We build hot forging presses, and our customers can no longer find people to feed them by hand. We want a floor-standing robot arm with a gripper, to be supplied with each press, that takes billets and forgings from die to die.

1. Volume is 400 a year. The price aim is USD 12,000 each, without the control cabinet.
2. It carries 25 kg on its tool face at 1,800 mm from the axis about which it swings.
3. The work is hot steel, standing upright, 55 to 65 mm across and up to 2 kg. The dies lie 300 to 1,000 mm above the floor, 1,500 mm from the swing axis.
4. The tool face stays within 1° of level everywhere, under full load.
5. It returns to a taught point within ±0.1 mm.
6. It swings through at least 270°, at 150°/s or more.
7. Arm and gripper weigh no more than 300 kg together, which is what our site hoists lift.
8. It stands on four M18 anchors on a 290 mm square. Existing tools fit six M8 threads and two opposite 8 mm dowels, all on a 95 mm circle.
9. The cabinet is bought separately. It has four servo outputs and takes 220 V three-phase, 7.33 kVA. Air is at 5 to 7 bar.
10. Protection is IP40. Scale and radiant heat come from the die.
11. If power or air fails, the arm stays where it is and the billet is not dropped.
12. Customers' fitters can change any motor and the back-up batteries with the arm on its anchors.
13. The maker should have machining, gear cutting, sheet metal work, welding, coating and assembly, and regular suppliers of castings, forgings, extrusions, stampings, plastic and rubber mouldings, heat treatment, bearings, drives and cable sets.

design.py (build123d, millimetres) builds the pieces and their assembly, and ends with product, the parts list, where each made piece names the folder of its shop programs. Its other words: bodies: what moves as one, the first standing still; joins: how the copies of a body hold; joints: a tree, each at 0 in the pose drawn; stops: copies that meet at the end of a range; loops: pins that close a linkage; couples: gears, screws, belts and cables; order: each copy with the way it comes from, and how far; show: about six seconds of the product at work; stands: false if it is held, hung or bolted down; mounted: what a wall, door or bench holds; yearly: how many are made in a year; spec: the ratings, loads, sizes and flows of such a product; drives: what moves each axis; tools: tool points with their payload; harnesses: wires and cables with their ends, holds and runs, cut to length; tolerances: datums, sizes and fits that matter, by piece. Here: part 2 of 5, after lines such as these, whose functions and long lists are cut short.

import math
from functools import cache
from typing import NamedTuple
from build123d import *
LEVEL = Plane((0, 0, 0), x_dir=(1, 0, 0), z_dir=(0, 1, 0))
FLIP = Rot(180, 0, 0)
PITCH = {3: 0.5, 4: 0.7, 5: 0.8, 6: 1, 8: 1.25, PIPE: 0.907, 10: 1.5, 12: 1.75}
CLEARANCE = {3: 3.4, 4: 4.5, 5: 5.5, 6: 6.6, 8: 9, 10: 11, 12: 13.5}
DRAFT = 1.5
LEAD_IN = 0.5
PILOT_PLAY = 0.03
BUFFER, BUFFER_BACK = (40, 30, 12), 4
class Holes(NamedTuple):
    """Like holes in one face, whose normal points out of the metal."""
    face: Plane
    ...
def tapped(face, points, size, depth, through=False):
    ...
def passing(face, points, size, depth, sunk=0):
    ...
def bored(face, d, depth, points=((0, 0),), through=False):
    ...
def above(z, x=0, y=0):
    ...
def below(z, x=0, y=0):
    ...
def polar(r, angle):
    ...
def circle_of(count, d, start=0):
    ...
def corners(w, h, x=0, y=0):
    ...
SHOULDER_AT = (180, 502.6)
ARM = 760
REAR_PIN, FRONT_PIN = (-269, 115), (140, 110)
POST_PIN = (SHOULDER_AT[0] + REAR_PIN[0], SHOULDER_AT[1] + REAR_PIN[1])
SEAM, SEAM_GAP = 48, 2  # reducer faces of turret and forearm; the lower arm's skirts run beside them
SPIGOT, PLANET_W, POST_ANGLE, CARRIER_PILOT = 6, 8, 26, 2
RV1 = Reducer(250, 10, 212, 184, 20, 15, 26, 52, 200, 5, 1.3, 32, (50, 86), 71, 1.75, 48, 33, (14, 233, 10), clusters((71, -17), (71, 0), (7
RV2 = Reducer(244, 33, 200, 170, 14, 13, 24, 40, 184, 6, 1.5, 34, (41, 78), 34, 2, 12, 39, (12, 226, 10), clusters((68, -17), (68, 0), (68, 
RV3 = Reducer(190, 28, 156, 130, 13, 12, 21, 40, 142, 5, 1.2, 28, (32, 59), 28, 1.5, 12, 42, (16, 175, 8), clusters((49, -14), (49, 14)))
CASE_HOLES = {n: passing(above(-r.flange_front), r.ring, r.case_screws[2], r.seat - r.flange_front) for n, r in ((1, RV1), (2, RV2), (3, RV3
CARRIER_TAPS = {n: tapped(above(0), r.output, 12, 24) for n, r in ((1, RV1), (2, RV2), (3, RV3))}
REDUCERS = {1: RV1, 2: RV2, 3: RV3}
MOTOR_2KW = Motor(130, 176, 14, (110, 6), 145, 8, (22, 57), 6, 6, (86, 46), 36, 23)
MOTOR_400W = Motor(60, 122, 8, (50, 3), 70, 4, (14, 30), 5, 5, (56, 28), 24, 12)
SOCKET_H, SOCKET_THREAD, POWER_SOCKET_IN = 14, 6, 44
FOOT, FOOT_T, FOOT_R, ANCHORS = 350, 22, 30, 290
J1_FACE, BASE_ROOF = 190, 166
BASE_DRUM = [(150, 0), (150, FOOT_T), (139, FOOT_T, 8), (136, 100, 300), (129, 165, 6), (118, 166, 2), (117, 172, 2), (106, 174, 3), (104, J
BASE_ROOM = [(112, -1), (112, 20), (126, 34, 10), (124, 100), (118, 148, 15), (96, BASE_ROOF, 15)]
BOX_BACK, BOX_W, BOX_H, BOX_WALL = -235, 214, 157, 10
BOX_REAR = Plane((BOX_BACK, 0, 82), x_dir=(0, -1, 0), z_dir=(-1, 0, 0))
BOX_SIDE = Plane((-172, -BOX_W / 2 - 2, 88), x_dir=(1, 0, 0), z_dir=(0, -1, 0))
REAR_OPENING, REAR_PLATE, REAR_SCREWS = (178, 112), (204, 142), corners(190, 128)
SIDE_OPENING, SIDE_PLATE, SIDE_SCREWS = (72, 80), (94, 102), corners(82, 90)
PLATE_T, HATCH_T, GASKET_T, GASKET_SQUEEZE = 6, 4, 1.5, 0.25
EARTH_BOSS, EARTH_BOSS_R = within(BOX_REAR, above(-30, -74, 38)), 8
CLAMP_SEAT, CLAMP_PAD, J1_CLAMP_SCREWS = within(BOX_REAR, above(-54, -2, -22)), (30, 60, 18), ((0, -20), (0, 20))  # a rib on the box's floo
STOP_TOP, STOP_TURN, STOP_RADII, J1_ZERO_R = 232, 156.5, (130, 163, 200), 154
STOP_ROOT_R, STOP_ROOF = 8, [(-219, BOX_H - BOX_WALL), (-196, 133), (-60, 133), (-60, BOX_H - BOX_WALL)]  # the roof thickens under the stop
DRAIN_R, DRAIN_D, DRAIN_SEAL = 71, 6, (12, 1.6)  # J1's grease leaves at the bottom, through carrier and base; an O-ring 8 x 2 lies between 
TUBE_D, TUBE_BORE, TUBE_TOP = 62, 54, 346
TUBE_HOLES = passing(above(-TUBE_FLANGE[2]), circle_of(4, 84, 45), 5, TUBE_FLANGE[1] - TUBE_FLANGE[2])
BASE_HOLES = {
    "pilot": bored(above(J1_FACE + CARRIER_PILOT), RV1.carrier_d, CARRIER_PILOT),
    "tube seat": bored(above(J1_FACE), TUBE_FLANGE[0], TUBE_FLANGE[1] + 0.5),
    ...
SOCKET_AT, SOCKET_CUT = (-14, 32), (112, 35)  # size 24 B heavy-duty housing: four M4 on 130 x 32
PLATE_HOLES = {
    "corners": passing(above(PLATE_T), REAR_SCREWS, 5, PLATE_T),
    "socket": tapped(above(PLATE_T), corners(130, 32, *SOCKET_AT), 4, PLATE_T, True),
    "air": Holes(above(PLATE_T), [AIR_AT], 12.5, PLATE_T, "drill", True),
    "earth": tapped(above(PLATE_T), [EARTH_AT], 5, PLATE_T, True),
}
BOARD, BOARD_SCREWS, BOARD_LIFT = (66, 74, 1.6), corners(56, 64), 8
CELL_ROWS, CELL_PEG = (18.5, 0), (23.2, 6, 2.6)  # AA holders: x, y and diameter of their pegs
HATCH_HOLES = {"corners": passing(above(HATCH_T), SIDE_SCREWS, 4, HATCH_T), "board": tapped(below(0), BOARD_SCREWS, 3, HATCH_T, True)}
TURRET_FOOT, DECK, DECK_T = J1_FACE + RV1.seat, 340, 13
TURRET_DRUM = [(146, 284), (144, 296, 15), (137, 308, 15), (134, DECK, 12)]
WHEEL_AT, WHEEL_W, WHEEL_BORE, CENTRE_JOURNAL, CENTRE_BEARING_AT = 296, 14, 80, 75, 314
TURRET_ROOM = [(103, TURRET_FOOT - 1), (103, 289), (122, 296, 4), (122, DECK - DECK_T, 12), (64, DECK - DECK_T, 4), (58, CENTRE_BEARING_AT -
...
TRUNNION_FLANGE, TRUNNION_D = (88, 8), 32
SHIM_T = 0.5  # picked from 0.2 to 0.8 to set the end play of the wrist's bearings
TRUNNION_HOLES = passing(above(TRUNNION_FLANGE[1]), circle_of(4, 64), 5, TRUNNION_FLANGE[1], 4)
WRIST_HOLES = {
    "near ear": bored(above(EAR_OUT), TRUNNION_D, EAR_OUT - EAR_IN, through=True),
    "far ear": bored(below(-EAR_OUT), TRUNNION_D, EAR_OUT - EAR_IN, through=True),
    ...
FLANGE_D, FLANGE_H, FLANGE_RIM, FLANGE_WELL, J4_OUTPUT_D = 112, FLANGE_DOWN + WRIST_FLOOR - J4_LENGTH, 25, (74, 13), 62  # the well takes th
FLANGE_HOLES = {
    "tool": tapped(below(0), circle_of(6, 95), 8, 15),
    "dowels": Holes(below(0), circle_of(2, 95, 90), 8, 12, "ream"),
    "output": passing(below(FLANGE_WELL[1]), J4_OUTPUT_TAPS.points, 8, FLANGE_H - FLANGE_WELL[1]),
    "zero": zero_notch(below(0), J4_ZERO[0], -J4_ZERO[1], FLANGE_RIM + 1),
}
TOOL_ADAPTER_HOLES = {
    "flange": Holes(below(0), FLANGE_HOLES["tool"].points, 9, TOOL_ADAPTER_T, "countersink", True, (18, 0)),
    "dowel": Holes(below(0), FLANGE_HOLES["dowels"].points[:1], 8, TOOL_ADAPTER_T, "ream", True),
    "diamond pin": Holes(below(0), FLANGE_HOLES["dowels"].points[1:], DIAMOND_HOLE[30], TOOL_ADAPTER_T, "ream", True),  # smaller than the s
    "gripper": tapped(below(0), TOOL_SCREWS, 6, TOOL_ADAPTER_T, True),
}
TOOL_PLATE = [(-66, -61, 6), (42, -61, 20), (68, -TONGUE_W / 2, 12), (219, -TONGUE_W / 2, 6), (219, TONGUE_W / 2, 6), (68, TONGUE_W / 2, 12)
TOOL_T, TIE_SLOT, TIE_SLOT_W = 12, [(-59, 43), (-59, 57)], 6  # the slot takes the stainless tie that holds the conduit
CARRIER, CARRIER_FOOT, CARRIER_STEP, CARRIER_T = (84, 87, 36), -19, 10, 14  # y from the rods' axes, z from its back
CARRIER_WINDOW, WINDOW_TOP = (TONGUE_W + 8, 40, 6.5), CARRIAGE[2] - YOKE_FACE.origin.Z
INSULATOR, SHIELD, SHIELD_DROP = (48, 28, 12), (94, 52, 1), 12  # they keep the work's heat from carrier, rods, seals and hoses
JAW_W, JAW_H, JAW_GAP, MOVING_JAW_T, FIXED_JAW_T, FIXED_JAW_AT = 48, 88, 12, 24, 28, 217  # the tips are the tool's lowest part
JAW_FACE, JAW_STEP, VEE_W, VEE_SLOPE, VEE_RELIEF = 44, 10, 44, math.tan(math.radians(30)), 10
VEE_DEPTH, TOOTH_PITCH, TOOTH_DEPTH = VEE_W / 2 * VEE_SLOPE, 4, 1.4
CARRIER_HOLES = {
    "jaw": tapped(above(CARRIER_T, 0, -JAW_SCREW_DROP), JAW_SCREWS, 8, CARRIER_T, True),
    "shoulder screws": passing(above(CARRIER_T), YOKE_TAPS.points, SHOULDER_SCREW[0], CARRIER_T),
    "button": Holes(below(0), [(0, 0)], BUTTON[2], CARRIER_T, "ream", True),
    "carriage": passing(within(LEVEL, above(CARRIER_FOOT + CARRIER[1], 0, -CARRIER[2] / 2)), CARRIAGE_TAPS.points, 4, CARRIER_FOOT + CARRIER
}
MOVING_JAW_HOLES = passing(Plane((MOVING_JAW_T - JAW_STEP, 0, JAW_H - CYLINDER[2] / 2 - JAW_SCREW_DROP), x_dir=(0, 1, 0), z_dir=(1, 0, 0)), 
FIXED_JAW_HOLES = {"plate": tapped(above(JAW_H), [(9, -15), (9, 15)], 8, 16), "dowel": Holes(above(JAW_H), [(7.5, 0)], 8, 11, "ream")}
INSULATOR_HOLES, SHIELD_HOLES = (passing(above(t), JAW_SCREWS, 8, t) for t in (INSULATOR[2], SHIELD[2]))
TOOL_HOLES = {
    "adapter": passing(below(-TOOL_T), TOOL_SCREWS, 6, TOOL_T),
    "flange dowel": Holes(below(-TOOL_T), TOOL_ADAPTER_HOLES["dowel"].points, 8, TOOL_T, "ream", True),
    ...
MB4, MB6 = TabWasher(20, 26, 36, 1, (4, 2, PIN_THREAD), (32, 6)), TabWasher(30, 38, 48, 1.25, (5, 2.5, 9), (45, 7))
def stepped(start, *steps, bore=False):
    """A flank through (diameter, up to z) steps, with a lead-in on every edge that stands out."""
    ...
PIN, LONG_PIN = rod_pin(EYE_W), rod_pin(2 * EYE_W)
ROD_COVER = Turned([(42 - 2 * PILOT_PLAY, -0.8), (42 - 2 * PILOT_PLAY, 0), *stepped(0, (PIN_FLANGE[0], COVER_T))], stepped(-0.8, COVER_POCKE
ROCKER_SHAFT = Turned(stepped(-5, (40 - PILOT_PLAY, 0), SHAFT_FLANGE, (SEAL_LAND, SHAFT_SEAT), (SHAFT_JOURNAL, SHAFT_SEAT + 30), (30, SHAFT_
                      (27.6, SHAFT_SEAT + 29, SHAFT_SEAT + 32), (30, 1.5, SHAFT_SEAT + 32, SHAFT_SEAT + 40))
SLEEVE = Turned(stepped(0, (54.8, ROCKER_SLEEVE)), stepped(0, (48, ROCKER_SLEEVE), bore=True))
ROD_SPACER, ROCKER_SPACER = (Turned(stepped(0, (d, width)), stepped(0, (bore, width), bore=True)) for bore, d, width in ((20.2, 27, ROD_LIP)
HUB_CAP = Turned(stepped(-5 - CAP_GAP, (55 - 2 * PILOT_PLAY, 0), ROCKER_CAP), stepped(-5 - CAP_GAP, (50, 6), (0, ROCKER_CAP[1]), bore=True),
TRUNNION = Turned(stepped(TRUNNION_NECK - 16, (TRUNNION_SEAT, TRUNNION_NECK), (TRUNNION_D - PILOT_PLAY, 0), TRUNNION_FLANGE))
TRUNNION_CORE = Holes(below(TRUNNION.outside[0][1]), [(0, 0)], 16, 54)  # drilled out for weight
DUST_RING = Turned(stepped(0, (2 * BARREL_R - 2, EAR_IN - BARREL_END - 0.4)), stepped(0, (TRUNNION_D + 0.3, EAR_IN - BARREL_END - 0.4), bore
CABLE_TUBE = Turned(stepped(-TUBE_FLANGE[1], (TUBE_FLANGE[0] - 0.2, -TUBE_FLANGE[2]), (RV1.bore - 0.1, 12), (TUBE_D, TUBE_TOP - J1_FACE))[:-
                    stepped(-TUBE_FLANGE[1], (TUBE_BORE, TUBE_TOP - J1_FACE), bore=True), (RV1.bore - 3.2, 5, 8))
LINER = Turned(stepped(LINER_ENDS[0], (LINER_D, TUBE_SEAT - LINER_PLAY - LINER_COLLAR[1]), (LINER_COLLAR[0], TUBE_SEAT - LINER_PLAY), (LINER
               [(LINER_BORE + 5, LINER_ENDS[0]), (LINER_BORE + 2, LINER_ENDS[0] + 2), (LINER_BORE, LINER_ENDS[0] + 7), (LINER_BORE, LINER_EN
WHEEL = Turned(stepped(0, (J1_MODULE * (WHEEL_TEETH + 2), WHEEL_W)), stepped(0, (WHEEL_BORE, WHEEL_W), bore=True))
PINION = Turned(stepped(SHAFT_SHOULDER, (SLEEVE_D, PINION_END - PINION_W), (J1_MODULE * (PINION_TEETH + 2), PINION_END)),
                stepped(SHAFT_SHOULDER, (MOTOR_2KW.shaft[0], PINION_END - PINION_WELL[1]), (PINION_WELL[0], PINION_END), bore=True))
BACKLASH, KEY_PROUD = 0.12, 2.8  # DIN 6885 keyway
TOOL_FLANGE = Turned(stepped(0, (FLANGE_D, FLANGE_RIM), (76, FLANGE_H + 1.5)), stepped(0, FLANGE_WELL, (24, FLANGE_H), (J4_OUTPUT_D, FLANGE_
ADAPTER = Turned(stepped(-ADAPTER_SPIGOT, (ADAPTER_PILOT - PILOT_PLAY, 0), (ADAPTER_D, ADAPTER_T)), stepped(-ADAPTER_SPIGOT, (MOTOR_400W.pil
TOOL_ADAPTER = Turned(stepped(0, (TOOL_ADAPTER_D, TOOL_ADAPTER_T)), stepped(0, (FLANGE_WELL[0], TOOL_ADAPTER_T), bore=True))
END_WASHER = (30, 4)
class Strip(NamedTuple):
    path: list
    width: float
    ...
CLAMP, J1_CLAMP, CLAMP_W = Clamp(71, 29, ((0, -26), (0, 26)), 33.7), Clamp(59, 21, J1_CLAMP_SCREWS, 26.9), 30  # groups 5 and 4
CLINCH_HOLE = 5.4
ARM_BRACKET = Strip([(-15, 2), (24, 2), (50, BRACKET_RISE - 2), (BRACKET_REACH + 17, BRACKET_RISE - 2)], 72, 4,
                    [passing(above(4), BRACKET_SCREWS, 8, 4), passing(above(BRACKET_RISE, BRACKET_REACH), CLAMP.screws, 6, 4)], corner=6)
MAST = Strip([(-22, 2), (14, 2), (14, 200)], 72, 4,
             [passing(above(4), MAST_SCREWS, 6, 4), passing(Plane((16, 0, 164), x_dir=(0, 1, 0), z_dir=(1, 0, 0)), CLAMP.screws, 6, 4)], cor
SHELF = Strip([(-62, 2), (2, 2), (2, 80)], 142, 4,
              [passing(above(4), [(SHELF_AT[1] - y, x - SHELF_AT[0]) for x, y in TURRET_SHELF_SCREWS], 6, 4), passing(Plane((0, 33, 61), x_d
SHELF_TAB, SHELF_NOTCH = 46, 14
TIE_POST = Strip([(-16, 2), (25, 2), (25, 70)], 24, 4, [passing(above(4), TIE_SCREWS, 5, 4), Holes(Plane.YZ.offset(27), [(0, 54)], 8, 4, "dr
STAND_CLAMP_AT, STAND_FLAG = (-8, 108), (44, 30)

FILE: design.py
STAND = Strip([(2.5, STAND_CLAMP_AT[1] + 15), (2.5, 2.5), (50, 2.5)], 76, 5,
              [passing(above(5), STAND_SCREWS, 6, 5), tapped(Plane((0, *STAND_CLAMP_AT), x_dir=(0, 0, 1), z_dir=(-1, 0, 0)), J1_CLAMP.screws, 6, 5, True)], 1.5, 4)
BOX_X, BOX_HALF, BOX_TOP, BOX_T, GROMMET_D = (150, 340), 50, 108, 2, 32
BOX_MID, BOX_L = sum(BOX_X) / 2, BOX_X[1] - BOX_X[0]
BOX_SCREWS = [(-62, 42), (62, 42)]
*GROMMET_SEATS, GLAND_SEAT = [Plane((side * BOX_L / 2, y, z), x_dir=(0, 1, 0), z_dir=(side, 0, 0)) for side, y, z in ((-1, 14, 66), (1, -22, 30), (1, 22, 70))]
GLAND, GLAND_PITCH, CONDUIT_D = (25, 10, 28), 1.5, 21.2  # EN 60423 M25 entry: thread, its length, and the length of the body
VALVE, VALVE_AT, VALVE_PORTS = (84, 22, 22), (-6, 26), {"coil": -34, "P": -20, "A": 4, "B": 20}
VALVE_HOLES = passing(above(VALVE[2]), [(-10, 6), (34, -6)], 4, VALVE[2])
TRAY = Strip([(1 - BOX_L / 2, BOX_TOP - 4), (1 - BOX_L / 2, 1), (BOX_L / 2 - 1, 1), (BOX_L / 2 - 1, BOX_TOP - 4)], 2 * BOX_HALF - 12, BOX_T,
             [passing(above(BOX_T), [(x - BOX_MID, y) for x, y in TRAY_SCREWS], 5, BOX_T), passing(above(BOX_T, *VALVE_AT), VALVE_HOLES.points, 4, BOX_T),
              *[Holes(seat, [(0, 0)], GROMMET_D, BOX_T, "drill", True) for seat in GROMMET_SEATS], Holes(GLAND_SEAT, [(0, 0)], GLAND[0] + 0.5, BOX_T, "drill", True)])
TRAY_LIPS = Strip([(3 - BOX_HALF, 52), (3 - BOX_HALF, 1), (BOX_HALF - 3, 1), (BOX_HALF - 3, 52)], BOX_L - 12, BOX_T,
                  [Holes(Plane((side * (BOX_HALF - BOX_T), 0, 0), x_dir=(0, side, 0), z_dir=(side, 0, 0)), BOX_SCREWS, CLINCH_HOLE, BOX_T, "drill", True) for side in (1, -1)])
HOOD = Strip([(1 - BOX_HALF, 32), (1 - BOX_HALF, BOX_TOP - 1), (BOX_HALF - 1, BOX_TOP - 1), (BOX_HALF - 1, 32)], BOX_L + 2, BOX_T,
             [passing(lip.face.offset(BOX_T), BOX_SCREWS, 4, BOX_T) for lip in TRAY_LIPS.holes])


# ---- Sketches and features that many pieces share
def outline(points):
    """A polygon through (x, y), or (x, y, r) where the corner is rounded."""
    with BuildSketch(mode=Mode.PRIVATE) as sketch:
        with BuildLine():
            Polyline(*[p[:2] for p in points], close=True)
        make_face()
        for x, y, r in (p for p in points if len(p) == 3):
            fillet(sketch.vertices().sort_by_distance((x, y, 0))[0], r)
    return sketch.face()


def oblong(w, h, r, x=0, y=0):
    return outline([(*p, r) for p in corners(w, h, x, y)])


def disc(r, x=0, y=0):
    return Face(Wire.make_circle(r, above(0, x, y)))


def sector(inner, outer, half_angle, middle, grow=0):
    """A part of a ring; with grow, the window that clears it by so much."""
    wedge = Rot(0, 0, middle) * Pos(-grow / math.sin(math.radians(half_angle)), 0) * outline([(0, 0), polar(2 * outer, -half_angle), polar(2 * outer, half_angle)])
    return (wedge & disc(outer + grow).cut(disc(inner - grow))).faces()[0]


def turned(profile, on=Plane.XY, mode=Mode.ADD):
    """Revolves a closed profile of (r, z) about the normal of a plane."""
    return revolve(on.location * Plane.XZ.location * outline(profile), Axis(on.origin, on.z_dir), mode=mode)


def solid_of(flank, on=Plane.XY, mode=Mode.ADD):
    """Revolves a flank of (r, z), closed to the axis at both ends."""
    return turned([(0, flank[0][1]), *flank, (0, flank[-1][1])], on, mode)


def ring(bore, d, z0, z1, on=Plane.XY, mode=Mode.ADD):
    return turned([(bore / 2, z0), (d / 2, z0), (d / 2, z1), (bore / 2, z1)], on, mode)


def prism(face, z0, z1, on=Plane.XY, mode=Mode.ADD):
    return extrude(on.location * Pos(0, 0, z0) * face, z1 - z0, dir=on.z_dir, mode=mode)


def tapered(face, z0, z1, angle=DRAFT):
    """A prism that has the outline at z0 and narrows toward z1."""
    block = Solid.extrude(Pos(0, 0, z0) * face, (0, 0, z1 - z0))
    flanks = [f for f in block.faces() if abs(f.normal_at().Z) < 0.5]
    return block.draft(flanks, Plane((0, 0, z0), z_dir=(0, 0, z1 - z0)), angle)


def slab(face, z0, z1, parting=0):
    """A cast prism, drafted both ways from the parting."""
    return tapered(face, parting, z0).fuse(tapered(face, parting, z1))


def softened(solid, r, *ends):
    """Rounds the rim of a prism's lower (0) or upper (-1) end."""
    return solid.fillet(r, [edge for end in ends for edge in solid.edges().group_by(Axis.Z)[end]])


def kinks(wire):
    """The corners of a closed wire at which its edges are not tangent."""
    edges = wire.order_edges()
    return [wire.vertices().sort_by_distance(a @ 1)[0] for a, b in zip(edges, [*edges[1:], edges[0]]) if (a % 1).dot(b % 0) < 0.999]


def hole_flank(h):
    r, beyond = h.d / 2, 0.6 * h.through
    if h.kind == "tap" and not h.through:
        core = r - PITCH[h.d] / 2
        bottom = [(core, -h.way), (0.4, -h.way - 0.6 * (core - 0.4))] if h.way else [(core, -h.depth - 2 * PITCH[h.d])]
        return [(r, 0), (r, -h.depth), (core, -h.depth), *bottom]
    if h.kind == "bore":
        return [(r + LEAD_IN, 0), (r, -LEAD_IN), (r, -h.depth - beyond)]
    if h.kind == "countersink":
        return [(h.sunk[0] / 2, 0), (r, r - h.sunk[0] / 2), (r, -h.depth - beyond)]
    if h.sunk[1]:
        return [(h.sunk[0] / 2, 0), (h.sunk[0] / 2, -h.sunk[1]), (r, -h.sunk[1]), (r, -h.depth - beyond)]
    return [(r, 0), (r, -h.depth - beyond)]


def drill(*groups):
    cutters = []
    for h in groups:
        cutter = solid_of(hole_flank(h), mode=Mode.PRIVATE)
        cutters += [h.face.location * Pos(*p) * cutter for p in h.points]
    add(cutters, mode=Mode.SUBTRACT)


def gear(module, teeth, backlash, over=0):
    """A 20 degree spur wheel with a tooth on +x."""
    pitch_r = module * teeth / 2
    base_r, root_r, tip_r = pitch_r * math.cos(math.radians(20)), pitch_r - 1.25 * module, pitch_r + module + over

    def involute(r):
        angle = math.acos(min(base_r / r, 1))
        return math.degrees(math.tan(angle) - angle)

    def flank(r, tooth, side):
        return polar(r, 360 * tooth / teeth + side * (90 / teeth - math.degrees(backlash / 2 / pitch_r) + involute(pitch_r) - involute(r)))

    start_r, edges = max(base_r, root_r), []
    for k in range(teeth):
        for side in (-1, 1):
            edges.append(Edge.make_three_point_arc(*[flank(r, k, side) for r in (start_r, (start_r + tip_r) / 2, tip_r)]))
            if start_r > root_r:
                edges.append(Edge.make_line(flank(root_r, k, side), flank(start_r, k, side)))
        edges += [Edge.make_line(flank(tip_r, k, -1), flank(tip_r, k, 1)), Edge.make_line(flank(root_r, k, 1), flank(root_r, k + 1, -1))]
    return Face(Wire(edges))


def tooth_gaps(module, teeth):
    return disc(module * (teeth + 4) / 2).cut(gear(module, teeth, BACKLASH, 0.1)).faces()[0]


def across(x, points):
    """A section of (y, z) at x."""
    return Plane.YZ.offset(x).location * outline(points)


def mirrored(half):
    return half + [(-p[0], *p[1:]) for p in reversed(half)]


def dog_bone(r0, r1, waist, blend):
    """Two eyes an arm's length apart, blended into the bar between them."""
    with BuildSketch(mode=Mode.PRIVATE) as sketch:
        add([disc(r0), disc(r1, ARM)])
        Rectangle(ARM, waist, align=(Align.MIN, Align.CENTER))
        fillet([v for v in sketch.vertices() if abs(abs(v.Y) - waist / 2) < 0.01], blend)
    return sketch.face()


def bend(strip):
    """Adds a bent strip with its holes."""
    path, sides = [Vector(*p) for p in strip.path], ([], [])
    ways = [(b - a).normalized() for a, b in zip(path, path[1:])]
    for point, before, after in zip(path, [ways[0], *ways], [*ways, ways[-1]]):
        mitre = Vector(0, 0, 1).cross(before + after) * (strip.t / 2 / (1 + before.dot(after)))
        turn = before.cross(after).Z
        for side, way in zip(sides, (1, -1)):
            corner = point + mitre * way
            side.append((corner.X, corner.Y, strip.t * (strip.radius + (turn * way < 0))) if abs(turn) > 0.01 else (corner.X, corner.Y))
    blank = prism(outline(sides[0] + sides[1][::-1]), -strip.width / 2, strip.width / 2, Plane.XZ, Mode.PRIVATE).solid()
    tips = [blank.edges().sort_by_distance((end.X, side * strip.width / 2, end.Y))[0] for end in (path[0], path[-1]) for side in (1, -1)]
    add(blank.fillet(strip.corner, tips) if strip.corner else blank)
    drill(*strip.holes)


# ---- Castings: each has a body (with stock on its machined faces for the pattern) and the rooms that cores leave
def base_body(stock=0):
    near, notch, far = STOP_RADII
    (x0, y0, _), (x1, y1, _) = (Vector(r, J1_LUG_T / 2 + BUFFER[2]).rotate(Axis.Z, STOP_TURN) for r in (near, far))  # the flanks meet the buffers flat
    stop = [(x0, y0, 4), (x1, y1, 5), (-notch, 0, 30), (x1, -y1, 5), (x0, -y0, 4)]
    with BuildPart(mode=Mode.PRIVATE) as body:
        add(tapered(oblong(180, BOX_W, 10, BOX_BACK + 65), 0, BOX_H))
        fillet(body.edges().group_by(Axis.Z)[-1], 4)
        add(softened(tapered(outline(stop), BOX_H - 4, STOP_TOP), 1.5, -1))
        fillet(body.edges(Select.NEW), STOP_ROOT_R)
        prism(oblong(300, 300, 1), stock, 30, BOX_REAR, Mode.SUBTRACT)
        add(softened(tapered(oblong(FOOT, FOOT, FOOT_R), 0, FOOT_T), 3, -1))
        solid_of([*BASE_DRUM[:-1], (BASE_DRUM[-1][0], BASE_DRUM[-1][1] + stock)])
        prism(oblong(SIDE_PLATE[0] + 2, SIDE_PLATE[1] + 2, 6), -8, stock, BOX_SIDE)
    return body.part


def base_room(reach=1, stock=0):
    with BuildPart(mode=Mode.PRIVATE) as room:
        prism(oblong(BOX_W - 2 * BOX_WALL - 6, BOX_H - 2 * BOX_WALL - 4, 14, 0, -3), -170, -16, BOX_REAR)
        prism(outline(STOP_ROOF), -BOX_W / 2, BOX_W / 2, Plane.XZ, Mode.SUBTRACT)
        solid_of([(BASE_ROOM[0][0], -reach), *BASE_ROOM[1:]])
        prism(oblong(*REAR_OPENING, 10), -20, reach, BOX_REAR)
        prism(oblong(*SIDE_OPENING, 5), -20, reach, BOX_SIDE)
        prism(oblong(CLAMP_PAD[0], CLAMP_PAD[1] + 40, 6, 0, -20), -CLAMP_PAD[2], -1, CLAMP_SEAT, Mode.SUBTRACT)
        prism(oblong(*CLAMP_PAD[:2], 6), -2, stock, CLAMP_SEAT, Mode.SUBTRACT)
        prism(oblong(50, 50, 10, -15, 15), -16, -4, EARTH_BOSS, Mode.SUBTRACT)
        prism(disc(EARTH_BOSS_R), -5, stock, EARTH_BOSS, Mode.SUBTRACT)
    return room.part


@cache
def make_base():
    with BuildPart() as base:
        add(base_body())
        add(base_room(), mode=Mode.SUBTRACT)
        drill(*BASE_HOLES.values())
    return base.part


def turret_body(stock=0):
    cheek, lean = above(0, *SHOULDER_AT), math.tan(math.radians(DRAFT))
    ledge = outline(LEDGE)
    with BuildPart(mode=Mode.PRIVATE) as body:
        solid_of([(TURRET_DRUM[0][0], TURRET_FOOT - stock), *TURRET_DRUM], LEVEL)
        prism(outline([(DECK, WALL_Z[0]), (DECK - 120 * lean, WALL_Z[0] + 120), (DECK + 1, WALL_Z[0] + 120)]), -150, 150, Plane.YZ, Mode.SUBTRACT)  # draft of the deck
        solid_of([(HUB_R + CHEEK_BACK * lean, CHEEK_BACK, 6), (HUB_R, 0), (HUB_R - (SEAM + stock) * lean, SEAM + stock)], cheek)
        add(softened(slab(outline(CHEEK_FOOT), -46, 42), 4, 0, -1))
        add([tapered(outline(pocket), -47, -1, 2) for pocket in CHEEK_POCKETS], mode=Mode.SUBTRACT)
        add(softened(tapered(outline(WALL), *WALL_Z).cut(tapered(outline(WALL_ARCH), WALL_Z[1] + 1, WALL_Z[0] - 1)).solid(), 4, -1))
        add(tapered(oblong(48, 70, 6, -81, 418), WALL_Z[1] - 2, SEAM + stock))  # pad of the cable shelf
        add(tapered(oblong(*POST_PAD, 6, 0, POST_Y), 100, POST_FACE + stock))
        add(softened(slab(Pos(*SHOULDER_AT) * outline(EYE_LUG), -8, 8), 2, 0, -1))
        for face in (ledge, Rot(0, 0, 2 * LEDGE_TURN) * FLIP * ledge):
            add(softened(slab(Pos(*SHOULDER_AT) * face, -6, SEAM - 3), 1.5, -1))
        add(slab(outline(J1_LUG), -J1_LUG_T / 2, J1_LUG_T / 2))
        for side in (1, -1):
            flank = outline([(0, J1_HAUNCH[0][1]), *[(side * t, y) for t, y in J1_HAUNCH], (0, J1_HAUNCH[1][1])])
            add(tapered(outline(J1_LUG), 0, side * 40) & prism(flank, -300, 0, Plane.ZY, Mode.PRIVATE))
        add(slab(oblong(40, 12, 4, -148, TURRET_FOOT + 7), -12, 12))  # for the zero pin
        solid_of([(J1_NECK_R, TURRET_FOOT + 10 - J1_PAD, 12), (J1_NECK_R, -J1_PAD_T + 1)], J1_SEAT)
        prism(oblong(MOTOR_2KW.square + 2, MOTOR_2KW.square + 2, 10), -J1_PAD_T, stock, J1_SEAT)
        prism(oblong(40, 26, 5), -8, 0, Plane(LEVEL.location * TURRET_TIE))
        prism(oblong(36, 22, 5, 33, 22), -8, 0, Plane(LEVEL.location * STAND_FOOT))
        prism(oblong(36, 20, 5, 8), -8, 0, Plane(LEVEL.location * DECK_CLIP))
        solid_of([*CHEEK_RECESS, (90 - stock, J2_PAD - stock)], cheek, Mode.SUBTRACT)
    return body.part


def turret_room(reach=1):
    with BuildPart(mode=Mode.PRIVATE) as room:
        solid_of([(TURRET_ROOM[0][0], TURRET_FOOT - reach), *TURRET_ROOM[1:]], LEVEL)
        solid_of([(J1_WELL[0], J1_WELL[1] - J1_PAD, 3), (J1_WELL[0], reach)], J1_SEAT)
    return room.part


@cache
def make_turret():
    with BuildPart() as turret:
        add(turret_body())
        add(turret_room(), mode=Mode.SUBTRACT)
        solid_of(CHEEK_ROOM, above(0, *SHOULDER_AT), Mode.SUBTRACT)
        drill(*TURRET_HOLES.values())
    return turret.part


def skirt_room(reducer, face):
    """The hollow of a hub as cored; it is bored out round the reducer's flange and screw heads."""
    rim = reducer.flange_d / 2 - 1
    return [(rim, face - CARRIER_PILOT - SEAT_DEPTH, 6), (rim + 1, SKIRT)]


def elbow_pockets():
    *span, floor = ELBOW_POCKET
    face = sector(*span, 0)
    pocket = softened(tapered(face.fillet_2d(6, kinks(face.outer_wire())), J3_FACE - 16, floor, 2), 3, -1)
    return [Pos(ARM, 0) * Rot(0, 0, angle) * pocket for angle in ELBOW_POCKETS]


def elbow_land(stock=0):
    face = sector(ELBOW_R - 22, LAND_R + 3, LAND_HALF, LAND_TURN)
    land = softened(slab(face.fillet_2d(5, kinks(face.outer_wire())), LAND_FOOT, LOWER_OUTSIDE[0][1], LOWER_PARTING), 4, 0, -1)
    return Pos(ARM, 0) * (land if stock else land & Solid.extrude(disc(LAND_R), (0, 0, ELBOW_FACE)))


def crown_rim(body):
    """The faces that look outward, and the edges round them."""
    crown = [f for f in body.faces() if f.normal_at().Z > 0.9]
    return crown, [e for f in crown for e in f.edges() if sum(e in g.edges() for g in crown) == 1]


def lower_arm_body(stock=0):
    with BuildPart(mode=Mode.PRIVATE) as body:
        add(slab(dog_bone(HUB_R, ELBOW_R, WAIST, WAIST_BLEND), SKIRT, 180, LOWER_PARTING))
        prism(outline([(-150, 0), (900, 0), *LOWER_OUTSIDE]), -150, 150, Plane.XZ, Mode.INTERSECT)
        crown, rim = crown_rim(body)
        chamfer(rim[0], LOWER_BEVEL[1], LOWER_BEVEL[0], reference=crown[0])
        fillet(crown_rim(body)[1], 7)
        loft([across(x, mirrored([(w + 60, 0), (w + 60, z + 66), (w, z, 12)])) for x, z, w in LOWER_SCOOP], mode=Mode.SUBTRACT)
        add([softened(tapered(outline(lug), LUG_ROOT, LUG_TIP), 1.5, 0) for lug in (J2_LUG, J3_LUG)])
        add([tapered(oblong(40, 80, 12, x), z - 20, z + stock, 8) for x, z in BRACKET_PADS])
        add(tapered(disc(SHAFT_FLANGE[0] / 2 + 2, ARM), ELBOW_FACE - 4, ELBOW_FACE + stock))
        add(elbow_land(stock))
        solid_of(RECESS, mode=Mode.SUBTRACT)
        if stock:
            add(tapered(disc(RECESS_SEAT / 2), RECESS_FLOOR - 1, RECESS_FLOOR + stock))
            add([tapered(disc(r - 1.5, x), SKIRT + 1, SKIRT - stock) for r, x in ((HUB_R, 0), (ELBOW_R, ARM))])
    return body.part


def lower_room_section(x, w, z0, z1):
    return across(x, mirrored([(w, z0, 22), (w - 3, z1, 20)]))

def lower_arm_room(reach=1):
    with BuildPart(mode=Mode.PRIVATE) as room:
        loft([lower_room_section(*row) for row in LOWER_ROOM])
        for end, inner, x, r in zip(LOWER_ROOM_ENDS, (LOWER_ROOM[0], LOWER_ROOM[-1]), (0, ARM), LOWER_HUB_WALLS):
            loft([lower_room_section(*end), lower_room_section(*inner)])
            solid_of([(r + 1, SKIRT), (r, LOWER_PARTING), (r + 1.5, HUB_FACE)], above(0, x), Mode.SUBTRACT)
        add([tapered(oblong(*LOWER_WINDOW, LOWER_WINDOW[1] / 2 - 1, x), LOWER_PARTING, 66 - reach) for x in LOWER_WINDOWS])
        add([tapered(oblong(30, 72, 12, x), z, z - 21, 8) for x, z in BRACKET_PADS], mode=Mode.SUBTRACT)
    return room.part


@cache
def make_lower_arm():
    with BuildPart() as arm:
        add(lower_arm_body())
        add(lower_arm_room(), mode=Mode.SUBTRACT)
        solid_of(skirt_room(RV2, J2_FACE), mode=Mode.SUBTRACT)
        solid_of(skirt_room(RV3, J3_FACE), above(0, ARM), Mode.SUBTRACT)
        add(elbow_pockets(), mode=Mode.SUBTRACT)
        drill(*LOWER_HOLES.values())
    return arm.part


def fore_section(x, h, w, bevel):
    lean = (w - bevel) * math.tan(math.radians(2))
    return across(x, mirrored([(h - bevel, -w, 8), (h - lean, bevel - w, 8), (h, 0), (h - lean, w - bevel, 8), (h - bevel, w, 8)]))


def forearm_body(stock=0):
    lean, end = math.tan(math.radians(DRAFT)), BARREL_END + stock
    with BuildPart(mode=Mode.PRIVATE) as hub:
        solid_of([FORE_HUB[0], (*FORE_HUB[1], 15), (*FORE_HUB[2], 50), FORE_HUB[3], (ELBOW_R - (SEAM + stock) * lean, SEAM + stock)])
        add(tapered(oblong(MOTOR_2KW.square + 6, MOTOR_2KW.square + 6, 12), -30, J3_PAD - stock, 3))
        fillet(hub.edges(Select.NEW), J3_PAD_BLEND)
    with BuildPart(mode=Mode.PRIVATE) as body:
        loft([fore_section(*row) for row in FORE_ROWS])
        solid_of([(BARREL_R, -end), (BARREL_R + 1.5, 0, BARREL_CROWN), (BARREL_R, end)], above(0, ARM))
        fillet(body.edges(Select.NEW), BARREL_BLEND)
        add(hub.part)
        add(slab(oblong(44, 31, 1, -4, MAST_PAD - 13), -36, 36))
        add([slab(oblong(26, 41, 1, x, TRAY_PAD - 18), -22, 22) for x, _ in TRAY_SCREWS])
        prism(oblong(60, 80, 1, -4), MAST_PAD + stock, MAST_PAD + 10, LEVEL, Mode.SUBTRACT)
        prism(oblong(BOX_L, 70, 1, BOX_MID), TRAY_PAD + stock, TRAY_PAD + 10, LEVEL, Mode.SUBTRACT)
        add([seat.location * tapered(oblong(*pad, 8), -7, stock, 8) for seat, pad in ((STOP_SEAT, STOP_PAD), (ELBOW_TIE, FORE_PAD))])
        prism(oblong(40, 20, 4, 8), -9, stock, SADDLE_SEAT)
        add(softened(slab(oblong(46, 30, 4, STRIKER[0], STRIKER[1] + 15), -6, 45), 1.5, -1))
        for port in J3_PORTS:
            prism(disc(11), -6, 0, port)
    return body.part


def forearm_room(reach=1):
    with BuildPart(mode=Mode.PRIVATE) as room:
        loft([fore_section(x, h - FORE_WALL, w - FORE_WALL, bevel - FORE_WALL / 2) for x, h, w, bevel in FORE_ROWS])
        prism(oblong(ARM - 100, 200, 1, ARM / 2 + 12), -50, 50, mode=Mode.INTERSECT)
        solid_of(FORE_HUB_WALL, mode=Mode.SUBTRACT)
        add([tapered(oblong(*FORE_WINDOW, FORE_WINDOW[1] / 2 - 1, x), -20, -46 - reach) for x in FORE_WINDOWS])
        add(STOP_SEAT.location * tapered(oblong(STOP_PAD[0], 90, 6), 0, -STOP_WALL, 8), mode=Mode.SUBTRACT)  # rib behind the rod stop
    return room.part


@cache
def make_forearm():
    with BuildPart() as arm:
        add(forearm_body())
        add(forearm_room(), mode=Mode.SUBTRACT)
        solid_of(FORE_ROOM, mode=Mode.SUBTRACT)
        drill(*FORE_HOLES.values())
    return arm.part


def wrist_body(stock=0):
    flare = stock * math.tan(math.radians(DRAFT))
    with BuildPart(mode=Mode.PRIVATE) as body:
        add(slab(outline(WRIST_PLATE), -EAR_IN - 5, EAR_IN + 5))
        add(slab(outline(WRIST_POCKET), 6 - EAR_IN, EAR_IN - 6), mode=Mode.SUBTRACT)
        add(tapered(outline(HORN), EAR_IN + 4, EAR_OUT - 2))
        add(tapered(outline(HORN_WINDOW), EAR_OUT, EAR_IN), mode=Mode.SUBTRACT)
        add(tapered(outline(FAR_CHEEK), -EAR_IN - 4, 2 - EAR_OUT))
        fillet(body.edges().group_by(Axis.Z)[0] + body.edges().group_by(Axis.Z)[-1], 3)
        add([tapered(disc(EAR_R + flare), side * (EAR_IN - stock), side * (EAR_OUT + stock)) for side in (1, -1)])
        add(tapered(disc(EYE_R + flare, *FRONT_PIN), HORN_OUT - EYE_W - stock, HORN_OUT + stock))
        solid_of([(J4_BOSS_R, WRIST_FOOT), (J4_BOSS_R, J4_BOSS_TOP, 3)], J4_AXIS)
        prism(oblong(400, 200, 1), WRIST_FOOT - 20, WRIST_FLOOR - 2 * stock, J4_AXIS, Mode.SUBTRACT)
    return body.part


@cache
def make_wrist_housing():
    with BuildPart() as housing:
        add(wrist_body())
        drill(*WRIST_HOLES.values())
    return housing.part


def rod_body(stock=0):
    with BuildSketch(mode=Mode.PRIVATE) as panel:
        add(dog_bone(ROD_EYE_R - 2 - ROD_RIM, ROD_EYE_R - 2 - ROD_RIM, ROD_W - 2 * ROD_RIM, ROD_BLEND + ROD_RIM))
        add([disc(ROD_EYE_R + 2, *end) for end in ROD_ENDS], mode=Mode.SUBTRACT)
        fillet(kinks(panel.face().outer_wire()), 7)
    with BuildPart(mode=Mode.PRIVATE) as body:
        add(slab(dog_bone(ROD_EYE_R - 2, ROD_EYE_R - 2, ROD_W, ROD_BLEND), -ROD_T / 2, ROD_T / 2))
        fillet(body.edges().group_by(Axis.Z)[0] + body.edges().group_by(Axis.Z)[-1], 2.5)
        add([slab(disc(ROD_EYE_R, *end), -EYE_W / 2 - stock, EYE_W / 2 + stock) for end in ROD_ENDS])
        add([softened(tapered(panel.face(), side * ROD_T / 2, side * ROD_WEB / 2, 20), 3, min(side, 0)) for side in (1, -1)], mode=Mode.SUBTRACT)
    return body.part


@cache
def make_rod():
    with BuildPart() as rod:
        add(rod_body())
        drill(*ROD_HOLES.values())
    return rod.part


def post_body(stock=0):
    foot = LINK_IN + POST_FOOT_T
    with BuildPart(mode=Mode.PRIVATE) as body:
        add(slab(outline(POST_BAR), LINK_MID - LINK_T / 2, LINK_MID + LINK_T / 2, LINK_MID))
        fillet(body.edges().group_by(Axis.Z)[0] + body.edges().group_by(Axis.Z)[-1], 3)
        prism(outline([(POST_RAMP[0], LINK_OUT), (POST_RAMP[1], foot, 10), (50, foot), (50, LINK_OUT)]), -POST_Y - 50, -POST_Y + 50, Plane.XZ, Mode.SUBTRACT)
        add(tapered(oblong(*POST_FACING, 8, 0, POST_Y), LINK_MID - LINK_T / 2, LINK_IN - stock))
        add(slab(disc(EYE_R, *POST_PIN), LINK_IN - stock, LINK_OUT + stock, LINK_MID))
        add([softened(tapered(oblong(28, 234, 12, -88, 452), LINK_MID + side * LINK_T / 2, LINK_MID + side * (LINK_T / 2 - PANEL), 20), 3, min(side, 0)) for side in (1, -1)], mode=Mode.SUBTRACT)
    return body.part


@cache
def make_link_post():
    with BuildPart() as post:
        add(post_body())
        drill(*POST_HOLES.values())
    return post.part


def rocker_frame(inset):
    """The two spokes and the bow between the rocker's eyes."""
    with BuildSketch(mode=Mode.PRIVATE) as frame:
        SlotArc(Edge.make_three_point_arc((REAR_PIN[0], REAR_PIN[1] + 12), BOW_TOP, (FRONT_PIN[0], FRONT_PIN[1] + 12)), BOW_W - 2 * inset)
        for x, y in (REAR_PIN, FRONT_PIN):
            SlotCenterPoint((x / 2, y / 2), (x, y), SPOKE_W - 2 * inset)
        Circle(ROCKER_HUB_R - inset)
        fillet(frame.face().inner_wires()[0].vertices(), 7 + inset)
        add([disc(EYE_R - 2 - inset, *pin) for pin in (REAR_PIN, FRONT_PIN)])
        fillet(kinks(frame.face().outer_wire()), 12 + inset)
    return frame.face()


def rocker_body(stock=0):
    with BuildSketch(mode=Mode.PRIVATE) as rib:
        SlotCenterPoint(Vector(*FRONT_PIN) / 2, FRONT_PIN, SPOKE_RIB[0])
    with BuildPart(mode=Mode.PRIVATE) as body:
        add(softened(slab(rocker_frame(0), LINK_MID - LINK_T / 2, LINK_MID + LINK_T / 2, LINK_MID), 2.5, 0, -1))
        add([softened(tapered(rocker_frame(7), LINK_MID + side * LINK_T / 2, LINK_MID + side * (LINK_T / 2 - PANEL), 15), 2.5, min(side, 0)) for side in (1, -1)], mode=Mode.SUBTRACT)
        add(softened(tapered(rib.face(), LINK_MID, SPOKE_RIB[1], 3), 2.5, 0))
        add(slab(disc(ROCKER_CAP[0] / 2 + 2), ROCKER_IN - stock, LINK_OUT + stock, LINK_MID))
        add(slab(disc(EYE_R, *REAR_PIN), LINK_IN - stock, LINK_OUT + stock, LINK_MID))
        add(slab(disc(EYE_R, *FRONT_PIN), LINK_IN - EYE_W - stock, LINK_OUT + stock, LINK_MID))
    return body.part


@cache
def make_rocker():
    with BuildPart() as rocker:
        add(rocker_body())
        drill(*ROCKER_HOLES.values())
    return rocker.part


# ---- Turned and milled pieces
def turn(shape, *holes):
    """Adds a turned body with its groove and holes."""
    inside = shape.inside or [(0, shape.outside[0][1]), (0, shape.outside[-1][1])]
    turned([(d / 2, z) for d, z in shape.outside + inside[::-1]])
    if shape.groove:
        ring(shape.groove[0], shape.groove[0] + 5, *shape.groove[1:], mode=Mode.SUBTRACT)
    if holes:
        drill(*holes)


def keyway(motor, z0, z1):
    reach = motor.shaft[0] / 2 + KEY_PROUD
    prism(outline(corners(reach, motor.key, reach / 2)), z0, z1, mode=Mode.SUBTRACT)


def tab_slot(shape, washer):
    width, depth, length = washer.slot
    with BuildSketch(mode=Mode.PRIVATE) as slot, Locations((0, max(shape.thread[2:], key=abs))):
        SlotCenterToCenter(2 * length, width, rotation=90)
    prism(slot.face(), washer.thread / 2 - depth, washer.thread / 2 + 1, Plane.YZ, Mode.SUBTRACT)


@cache
def make_cable_tube():
    with BuildPart() as tube:
        turn(CABLE_TUBE, TUBE_HOLES)
    return tube.part


@cache
def make_tube_liner():
    with BuildPart() as liner:
        turn(LINER)
    return liner.part


@cache
def make_centre_wheel():
    with BuildPart() as wheel:
        turn(WHEEL, WHEEL_HOLES)
        prism(tooth_gaps(J1_MODULE, WHEEL_TEETH), 0, WHEEL_W, mode=Mode.SUBTRACT)
    return wheel.part


@cache
def make_turret_pinion():
    with BuildPart() as pinion:
        turn(PINION)
        prism(tooth_gaps(J1_MODULE, PINION_TEETH), PINION_END - PINION_W, PINION_END, mode=Mode.SUBTRACT)
        keyway(MOTOR_2KW, 0, PINION_END)
    return pinion.part


@cache
def make_rod_pin():
    with BuildPart() as pin:
        turn(PIN, PIN_HOLES)
        tab_slot(PIN, MB4)
    return pin.part


@cache
def make_long_rod_pin():
    with BuildPart() as pin:
        turn(LONG_PIN, PIN_HOLES)
        tab_slot(LONG_PIN, MB4)
    return pin.part


@cache
def make_rod_cover():
    with BuildPart() as cover:
        turn(ROD_COVER, COVER_HOLES)
    return cover.part


@cache
def make_rocker_shaft():
    with BuildPart() as shaft:
        turn(ROCKER_SHAFT, SHAFT_HOLES)
        tab_slot(ROCKER_SHAFT, MB6)
    return shaft.part


@cache
def make_rocker_sleeve():
    with BuildPart() as sleeve:
        turn(SLEEVE)
    return sleeve.part


@cache
def make_rocker_spacer():
    with BuildPart() as spacer:
        turn(ROCKER_SPACER)
    return spacer.part


@cache
def make_rod_spacer():
    with BuildPart() as spacer:
        turn(ROD_SPACER)
    return spacer.part


@cache
def make_rod_stop():
    with BuildPart() as stop:
        prism(outline(ROD_STOP), -ROD_STOP_W / 2, ROD_STOP_W / 2)
        drill(*ROD_STOP_HOLES.values())
    return stop.part


@cache
def make_buffer_back():
    with BuildPart() as back:
        prism(sector(LAND_R, LAND_R + BACK_T, ROD_BUFFER_HALF, 0), -ROD_BUFFER_W / 2, ROD_BUFFER_W / 2)
        drill(*BACK_SCREWS, BACK_PORT)
    return back.part


def buffer_well(seat):
    """A radial well, widened on one side so that it draws along x."""
    floor, depth = BACK_T - 1, ROD_BUFFER_R - LAND_R - BACK_T + 2
    leans = {floor: 0, floor + depth: depth * seat.z_dir.Y / seat.z_dir.X}
    return loft([seat.offset(z).location * oblong(ROD_BUFFER_WELL + abs(lean), ROD_BUFFER_WELL, 7, -lean / 2) for z, lean in leans.items()], ruled=True, mode=Mode.PRIVATE)


@cache
def make_rod_buffer():
    with BuildPart() as buffer:
        prism(sector(LAND_R + BACK_T, ROD_BUFFER_R, ROD_BUFFER_HALF, 0), -ROD_BUFFER_W / 2, ROD_BUFFER_W / 2)
        fillet(max(buffer.faces().filter_by(GeomType.CYLINDER), key=lambda f: f.radius).edges(), ROD_BUFFER_ROUND)
        add([buffer_well(seat) for seat in (*LAND_SCREWS, LAND_PORT)], mode=Mode.SUBTRACT)
    return buffer.part


@cache
def make_rocker_cap():
    with BuildPart() as cap:
        turn(HUB_CAP, ROCKER_CAP_HOLES)
    return cap.part


@cache
def make_wrist_trunnion():
    with BuildPart() as trunnion:
        turn(TRUNNION, TRUNNION_HOLES, TRUNNION_CORE)
    return trunnion.part


@cache
def make_dust_ring():
    with BuildPart() as dust_ring:
        turn(DUST_RING)
    return dust_ring.part


@cache
def make_motor_adapter():
    with BuildPart() as adapter:
        turn(ADAPTER, *ADAPTER_HOLES.values())
    return adapter.part


@cache
def make_tool_flange():
    with BuildPart() as flange:
        turn(TOOL_FLANGE, *FLANGE_HOLES.values())
    return flange.part


@cache
def make_tool_adapter():
    with BuildPart() as adapter:
        turn(TOOL_ADAPTER, *TOOL_ADAPTER_HOLES.values())
    return adapter.part


@cache
def make_tool_plate():
    with BuildPart() as plate:
        prism(outline(TOOL_PLATE), -TOOL_T, 0)
        with BuildSketch():
            SlotCenterPoint(Edge.make_line(*TIE_SLOT).center(), TIE_SLOT[1], TIE_SLOT_W)
        extrude(amount=-TOOL_T, mode=Mode.SUBTRACT)
        drill(*TOOL_HOLES.values())
    return plate.part


def jaw_outline(thick):
    half = JAW_W / 2
    return outline([(0, -half, 1), (thick, -half, 1), (thick, -VEE_W / 2), (thick - VEE_DEPTH, 0, 9), (thick, VEE_W / 2), (thick, half, 1), (0, half, 1)])


def tooth_roots(thick):
    """The bottom line of each groove across a jaw's vee."""
    spots = (-JAW_W / 2, -VEE_RELIEF / 4, VEE_RELIEF / 4, JAW_W / 2)
    return [[(thick - VEE_DEPTH - TOOTH_DEPTH + abs(y) * VEE_SLOPE, y, z) for y in spots] for z in range(TOOTH_PITCH, JAW_FACE, TOOTH_PITCH)]


def jaw(thick, height, *holes):
    """Adds a finger that stands on its tip, with a toothed 120 degree vee."""
    rise = TOOTH_DEPTH + 0.1
    half = rise / math.sqrt(1 - VEE_SLOPE ** 2)
    groove = Plane.XZ.location * outline([(0, 0), (rise, -half), (rise, half)])
    prism(jaw_outline(thick), 0, height)
    prism(outline(corners(2 * JAW_STEP, 2 * JAW_W, thick)), JAW_FACE, height, mode=Mode.SUBTRACT)
    prism(outline(corners(2 * (VEE_DEPTH + 1), VEE_RELIEF, thick)), 0, height, mode=Mode.SUBTRACT)
    for root in tooth_roots(thick):
        loft([Pos(*p) * groove for p in root], ruled=True, mode=Mode.SUBTRACT)
    drill(*holes)


@cache
def make_moving_jaw():
    with BuildPart() as finger:
        jaw(MOVING_JAW_T, JAW_H - JAW_GAP, MOVING_JAW_HOLES)
    return finger.part


@cache
def make_fixed_jaw():
    with BuildPart() as finger:
        jaw(FIXED_JAW_T, JAW_H, *FIXED_JAW_HOLES.values())
    return finger.part


def carrier_outline():
    return oblong(*CARRIER[:2], 8, 0, CARRIER_FOOT + CARRIER[1] / 2)


def carrier_window():
    return oblong(*CARRIER_WINDOW, 0, WINDOW_TOP - CARRIER_WINDOW[1] / 2)


@cache
def make_jaw_carrier():
    with BuildPart() as carrier:
        prism(carrier_outline(), 0, CARRIER[2])
        prism(carrier_window(), 0, CARRIER[2], mode=Mode.SUBTRACT)
        prism(outline(corners(100, 40, 0, CARRIER_STEP - 20)), CARRIER_T, CARRIER[2], mode=Mode.SUBTRACT)
        drill(*CARRIER_HOLES.values())
    return carrier.part


@cache
def make_jaw_insulator():
    with BuildPart() as block:
        prism(oblong(*INSULATOR[:2], 3), 0, INSULATOR[2])
        drill(INSULATOR_HOLES)
    return block.part


# ---- Sheet pieces
@cache
def make_heat_shield():
    with BuildPart() as shield:
        prism(oblong(*SHIELD[:2], 6, 0, -SHIELD_DROP), 0, SHIELD[2])
        drill(SHIELD_HOLES)
    return shield.part


@cache
def make_end_washer():
    with BuildPart() as washer:
        ring(CLEARANCE[6], END_WASHER[0], 0, END_WASHER[1])
    return washer.part


@cache
def make_wrist_shim():
    with BuildPart() as shim:
        ring(TRUNNION_D + 1, TRUNNION_FLANGE[0] - 1, 0, SHIM_T)
        drill(passing(above(SHIM_T), TRUNNION_HOLES.points, 5, SHIM_T))
    return shim.part


@cache
def make_connector_plate():
    with BuildPart() as plate:
        prism(oblong(*REAR_PLATE, 5), 0, PLATE_T)
        prism(oblong(*SOCKET_CUT, 3, *SOCKET_AT), 0, PLATE_T, mode=Mode.SUBTRACT)
        drill(*PLATE_HOLES.values())
    return plate.part


@cache
def make_connector_gasket():
    with BuildPart() as gasket:
        prism(oblong(*REAR_PLATE, 5), 0, GASKET_T)
        prism(oblong(*REAR_OPENING, 10), 0, GASKET_T, mode=Mode.SUBTRACT)
        drill(passing(above(GASKET_T), REAR_SCREWS, 5, GASKET_T))
    return gasket.part


@cache
def make_hatch_gasket():
    with BuildPart() as gasket:
        prism(oblong(*SIDE_PLATE, 5), 0, GASKET_T)
        prism(oblong(*SIDE_OPENING, 5), 0, GASKET_T, mode=Mode.SUBTRACT)
        drill(passing(above(GASKET_T), SIDE_SCREWS, 4, GASKET_T))
    return gasket.part


@cache
def make_battery_hatch():
    with BuildPart() as hatch:
        prism(oblong(*SIDE_PLATE, 5), 0, HATCH_T)
        drill(*HATCH_HOLES.values())
    return hatch.part


@cache
def make_battery_board():
    with BuildPart() as board:
        prism(outline(corners(*BOARD[:2])), 0, BOARD[2])
        drill(Holes(above(BOARD[2]), BOARD_SCREWS, 3.2, BOARD[2], "drill", True))
        drill(Holes(above(BOARD[2]), [(side * CELL_PEG[0], row - side * CELL_PEG[1]) for row in CELL_ROWS for side in (1, -1)], CELL_PEG[2], BOARD[2], "drill", True))
    return board.part


@cache
def make_arm_bracket():
    with BuildPart() as bracket:
        bend(ARM_BRACKET)
    return bracket.part


@cache
def make_cable_mast():
    with BuildPart() as mast:
        bend(MAST)
    return mast.part

@cache
def make_cable_shelf():
    with BuildPart() as shelf:
        bend(SHELF)
        prism(outline(corners(200, 200, 0, 100 + SHELF_TAB - SHELF.width / 2)), 0, SHELF_NOTCH, mode=Mode.SUBTRACT)
    return shelf.part


@cache
def make_tie_post():
    with BuildPart() as post:
        bend(TIE_POST)
    return post.part


@cache
def make_clamp_stand():
    with BuildPart() as stand:
        bend(STAND)
        prism(oblong(2 * STAND_FLAG[0], 2 * (STAND.path[0][1] - STAND_FLAG[1]), STAND.corner, -STAND.width / 2), 0, STAND.path[-1][0], Plane.YZ, Mode.SUBTRACT)
    return stand.part


@cache
def make_valve_tray():
    with BuildPart(mode=Mode.PRIVATE) as lips:
        bend(TRAY_LIPS)
    with BuildPart() as tray:
        add(lips.part, rotation=(0, 0, 90))
        bend(TRAY)
    return tray.part


@cache
def make_valve_hood():
    with BuildPart() as hood:
        bend(HOOD)
    return hood.part


# ---- Bought reducers
@cache
def make_reducer_case(n):
    r = REDUCERS[n]
    race_r, ring_r, front, back = r.pin_circle / 2 + 2, r.pin_circle / 2 + 0.4, -r.nose - r.race, r.race - r.length
    with BuildPart() as case:
        turned([(r.carrier_d / 2 + 0.05, -5), (r.spigot_d / 2, -5), (r.spigot_d / 2, -r.flange_front), (r.flange_d / 2, -r.flange_front, 1), (r.flange_d / 2, -r.seat, 1),
                ((r.spigot_d - PILOT_PLAY) / 2, -r.seat), ((r.spigot_d - PILOT_PLAY) / 2, -r.length, 0.6), (race_r, -r.length), (race_r, back), (ring_r, back), (ring_r, front), (race_r, front),
                (race_r, 1 - r.nose), (r.carrier_d / 2 + 0.05, 1 - r.nose)])
        with BuildSketch(above(back)), PolarLocations(r.pin_circle / 2, r.pins):
            Circle(r.pin_d / 2)
        extrude(amount=r.discs)
        ring(r.spigot_d + 2.4, r.spigot_d + 7.6, -r.seat, 1.6 - r.seat, mode=Mode.SUBTRACT)
        drill(CASE_HOLES[n])
    return case.part


@cache
def make_reducer_carrier(n):
    r = REDUCERS[n]
    rim, journal, front, back = (r.carrier_d - PILOT_PLAY) / 2, r.carrier_d / 2 - 4, -r.nose - r.race, r.race - r.length
    with BuildPart() as carrier:
        solid_of([(rim, 0, 0.6), (rim, -r.nose - 2), (journal, -r.nose - 2), (journal, front)])
        solid_of([(journal, back), (journal, 2 - r.length), (rim, 2 - r.length), (rim, -r.length)])
        for post in (0, 120, 240):
            prism(sector(*r.posts, POST_ANGLE, post), back, front)
        prism(disc(r.bore / 2), -r.length, 0, mode=Mode.SUBTRACT)
        drill(CARRIER_TAPS[n], Holes(below(-r.length), circle_of(3, r.crank_circle, 60), r.cam_d - 10, r.length - r.nose))
        if r is RV1:
            drill(bored(below(-r.length), 95, 10), bored(above(0), r.bore, 2), Holes(above(0), [(0, -DRAIN_R)], DRAIN_D, -front))
    return carrier.part


@cache
def make_main_bearing(n):
    r = REDUCERS[n]
    with BuildPart() as bearing:
        ring(r.carrier_d - 7.94, r.pin_circle + 4, 0, r.race - 2.03)
    return bearing.part


@cache
def make_crank(n):
    r = REDUCERS[n]
    front, back = -r.nose - r.race, r.race - r.length
    with BuildPart() as crank:
        prism(disc(r.cam_d / 2 - 5.03), -r.length - 1, -r.nose - 0.5)
        prism(disc(r.cam_d / 2 - 0.03, r.throw), (front + back) / 2 + 0.1, front - 0.1)
        prism(disc(r.cam_d / 2 - 0.03, -r.throw), back + 0.1, (front + back) / 2 - 0.1)
        for z in (back + 0.1, (front + back) / 2 - 0.4, front - 0.9):  # thrust collars
            prism(disc(r.cam_d / 2 + 3), z, z + 0.8)
        prism(Rot(0, 0, 180 / r.planet) * gear(r.module, r.planet, 0.2 * r.module), -r.length - 1 - PLANET_W, -r.length - 1)
    return crank.part


@cache
def make_cycloid_disc(n):
    r = REDUCERS[n]
    lobes, rim = r.pins - 1, []
    for k in range(10 * lobes):
        angle = 36 * k / lobes
        centre = Vector(*polar(r.pin_circle / 2, angle)) - Vector(*polar(r.throw, r.pins * angle))
        normal = Vector(*polar(r.pin_circle / 2, angle)) - Vector(*polar(r.throw * r.pins, r.pins * angle))
        rim.append((centre - normal.normalized() * (r.pin_d / 2 + 0.12)).rotate(Axis.Z, 90 / lobes))
    flanks = [Edge.make_three_point_arc(*(rim[(k + i) % len(rim)] for i in spots)) for k in range(0, len(rim), 10) for spots in ((-1, 0, 1), (1, 2, 3), (3, 5, 7), (7, 8, 9))]
    half = r.discs / 4 - 0.75
    with BuildPart() as plate:
        prism(Face(Wire(flanks)), -half, half)
        for post in (0, 120, 240):
            prism(sector(*r.posts, POST_ANGLE, post, r.throw + 0.6), -half, half, mode=Mode.SUBTRACT)
        drill(Holes(above(half), circle_of(3, r.crank_circle, 60), r.cam_d, 2 * half), Holes(above(half), [(0, 0)], r.bore + 6, 2 * half))
    return plate.part


def sun_end(pad):
    return SEAM - SPIGOT - 0.5 - pad


@cache
def make_input_gear(n, pad):
    r, (shaft_d, shaft_l), end = REDUCERS[n], MOTOR_2KW.shaft, sun_end(pad)
    with BuildPart() as sun:
        solid_of([(SLEEVE_D / 2, SHAFT_SHOULDER + 0.5), (SLEEVE_D / 2, shaft_l + 2), (SLEEVE_D / 2 - 2, shaft_l + 4), (r.module * (r.sun + 3) / 2, shaft_l + 4), (r.module * (r.sun + 3) / 2, end - 11)])
        prism(gear(r.module, r.sun, 0.2 * r.module), end - 11, end)
        drill(Holes(below(0), [(0, 0)], CLEARANCE[6], end, "drill", True, (shaft_d, shaft_l)))
        keyway(MOTOR_2KW, 0, shaft_l)
    return sun.part


@cache
def make_centre_gear():
    """The J1 reducer's hollow input gear; z is the height above the floor."""
    low = J1_FACE + RV1.length
    with BuildPart() as sun:
        solid_of([(d / 2, z) for d, z in stepped(low - 9.5, (CENTRE_JOURNAL, low), (79, WHEEL_AT - 10), (108, WHEEL_AT), (WHEEL_BORE - PILOT_PLAY, CENTRE_BEARING_AT), (CENTRE_JOURNAL, CENTRE_BEARING_AT + 9.5))])
        prism(gear(RV1.module, RV1.sun, 0.2 * RV1.module), low + 1, low + 11)
        prism(disc(TUBE_D / 2 + 2), 0, DECK, mode=Mode.SUBTRACT)
        drill(CENTRE_TAPS)
    return sun.part


@cache
def make_circular_spline():
    bore, back = J4_OUTPUT_D / 2 + 0.04, 2 - J4_LENGTH
    with BuildPart() as case:
        turned([(bore, 4), ((J4_SPIGOT - PILOT_PLAY) / 2, 4, 0.5), ((J4_SPIGOT - PILOT_PLAY) / 2, 0), (J4_FLANGE[0] / 2, 0, 0.8), (J4_FLANGE[0] / 2, -J4_FLANGE[1], 0.8), (J4_BEARING_D / 2, -J4_FLANGE[1]),
                (J4_BEARING_D / 2, back, 1), (bore, back), (bore, back + 2), (bore + 5.5, back + 7.5), (bore, back + 13)])
        ring(J4_SPIGOT + 2.4, J4_SPIGOT + 7.6, -1.6, 0, mode=Mode.SUBTRACT)
        drill(J4_CASE_HOLES)
    return case.part


@cache
def make_flexspline():
    rim, back = (J4_OUTPUT_D - PILOT_PLAY) / 2, 2 - J4_LENGTH
    with BuildPart() as cup:
        turned([(0, -J4_LENGTH), (rim, -J4_LENGTH, 0.4), (rim, back + 2), (rim + 5.5, back + 7.5), (rim, back + 13), (rim, -1), (rim - 1, -1), (rim - 1, back + 15), (0, back + 15)])
        drill(J4_OUTPUT_TAPS)
    return cup.part


@cache
def make_wave_generator():
    shaft_d, shaft_l = MOTOR_400W.shaft
    with BuildPart() as cam:
        solid_of([(13, 8), (13, shaft_l), (J4_OUTPUT_D / 2 - 1.1, shaft_l), (J4_OUTPUT_D / 2 - 1.1, shaft_l + 10, 1)])
        drill(Holes(below(0), [(0, 0)], CLEARANCE[5], shaft_l + 10, "drill", True, (shaft_d, shaft_l)))
        keyway(MOTOR_400W, 0, shaft_l)
    return cam.part


# ---- Bought servo motors: frame with stator, rotor, spring brake and absolute encoder
def motor_holes(m):
    return passing(below(-m.flange), circle_of(4, m.circle, 45), m.screw, m.flange)


def shaft_tap(m):
    return tapped(above(m.shaft[1]), [(0, 0)], m.tip_screw, 3 * m.tip_screw)


def sockets(m):
    """The mouths of the power and the encoder socket."""
    size = m.square / MOTOR_2KW.square
    return [Plane((m.square / 2 + SOCKET_H * size, 0, z), x_dir=(0, 0, 1), z_dir=(1, 0, 0)) for z in (POWER_SOCKET_IN * size - m.body, -m.body - m.cap[1] / 2)]


def pan_heads(m, face, points):
    head = solid_of([(m.square * 0.022, -1), (m.square * 0.022, m.square * 0.018, m.square * 0.008)], mode=Mode.PRIVATE)
    add([face.location * Pos(*p) * head for p in points])
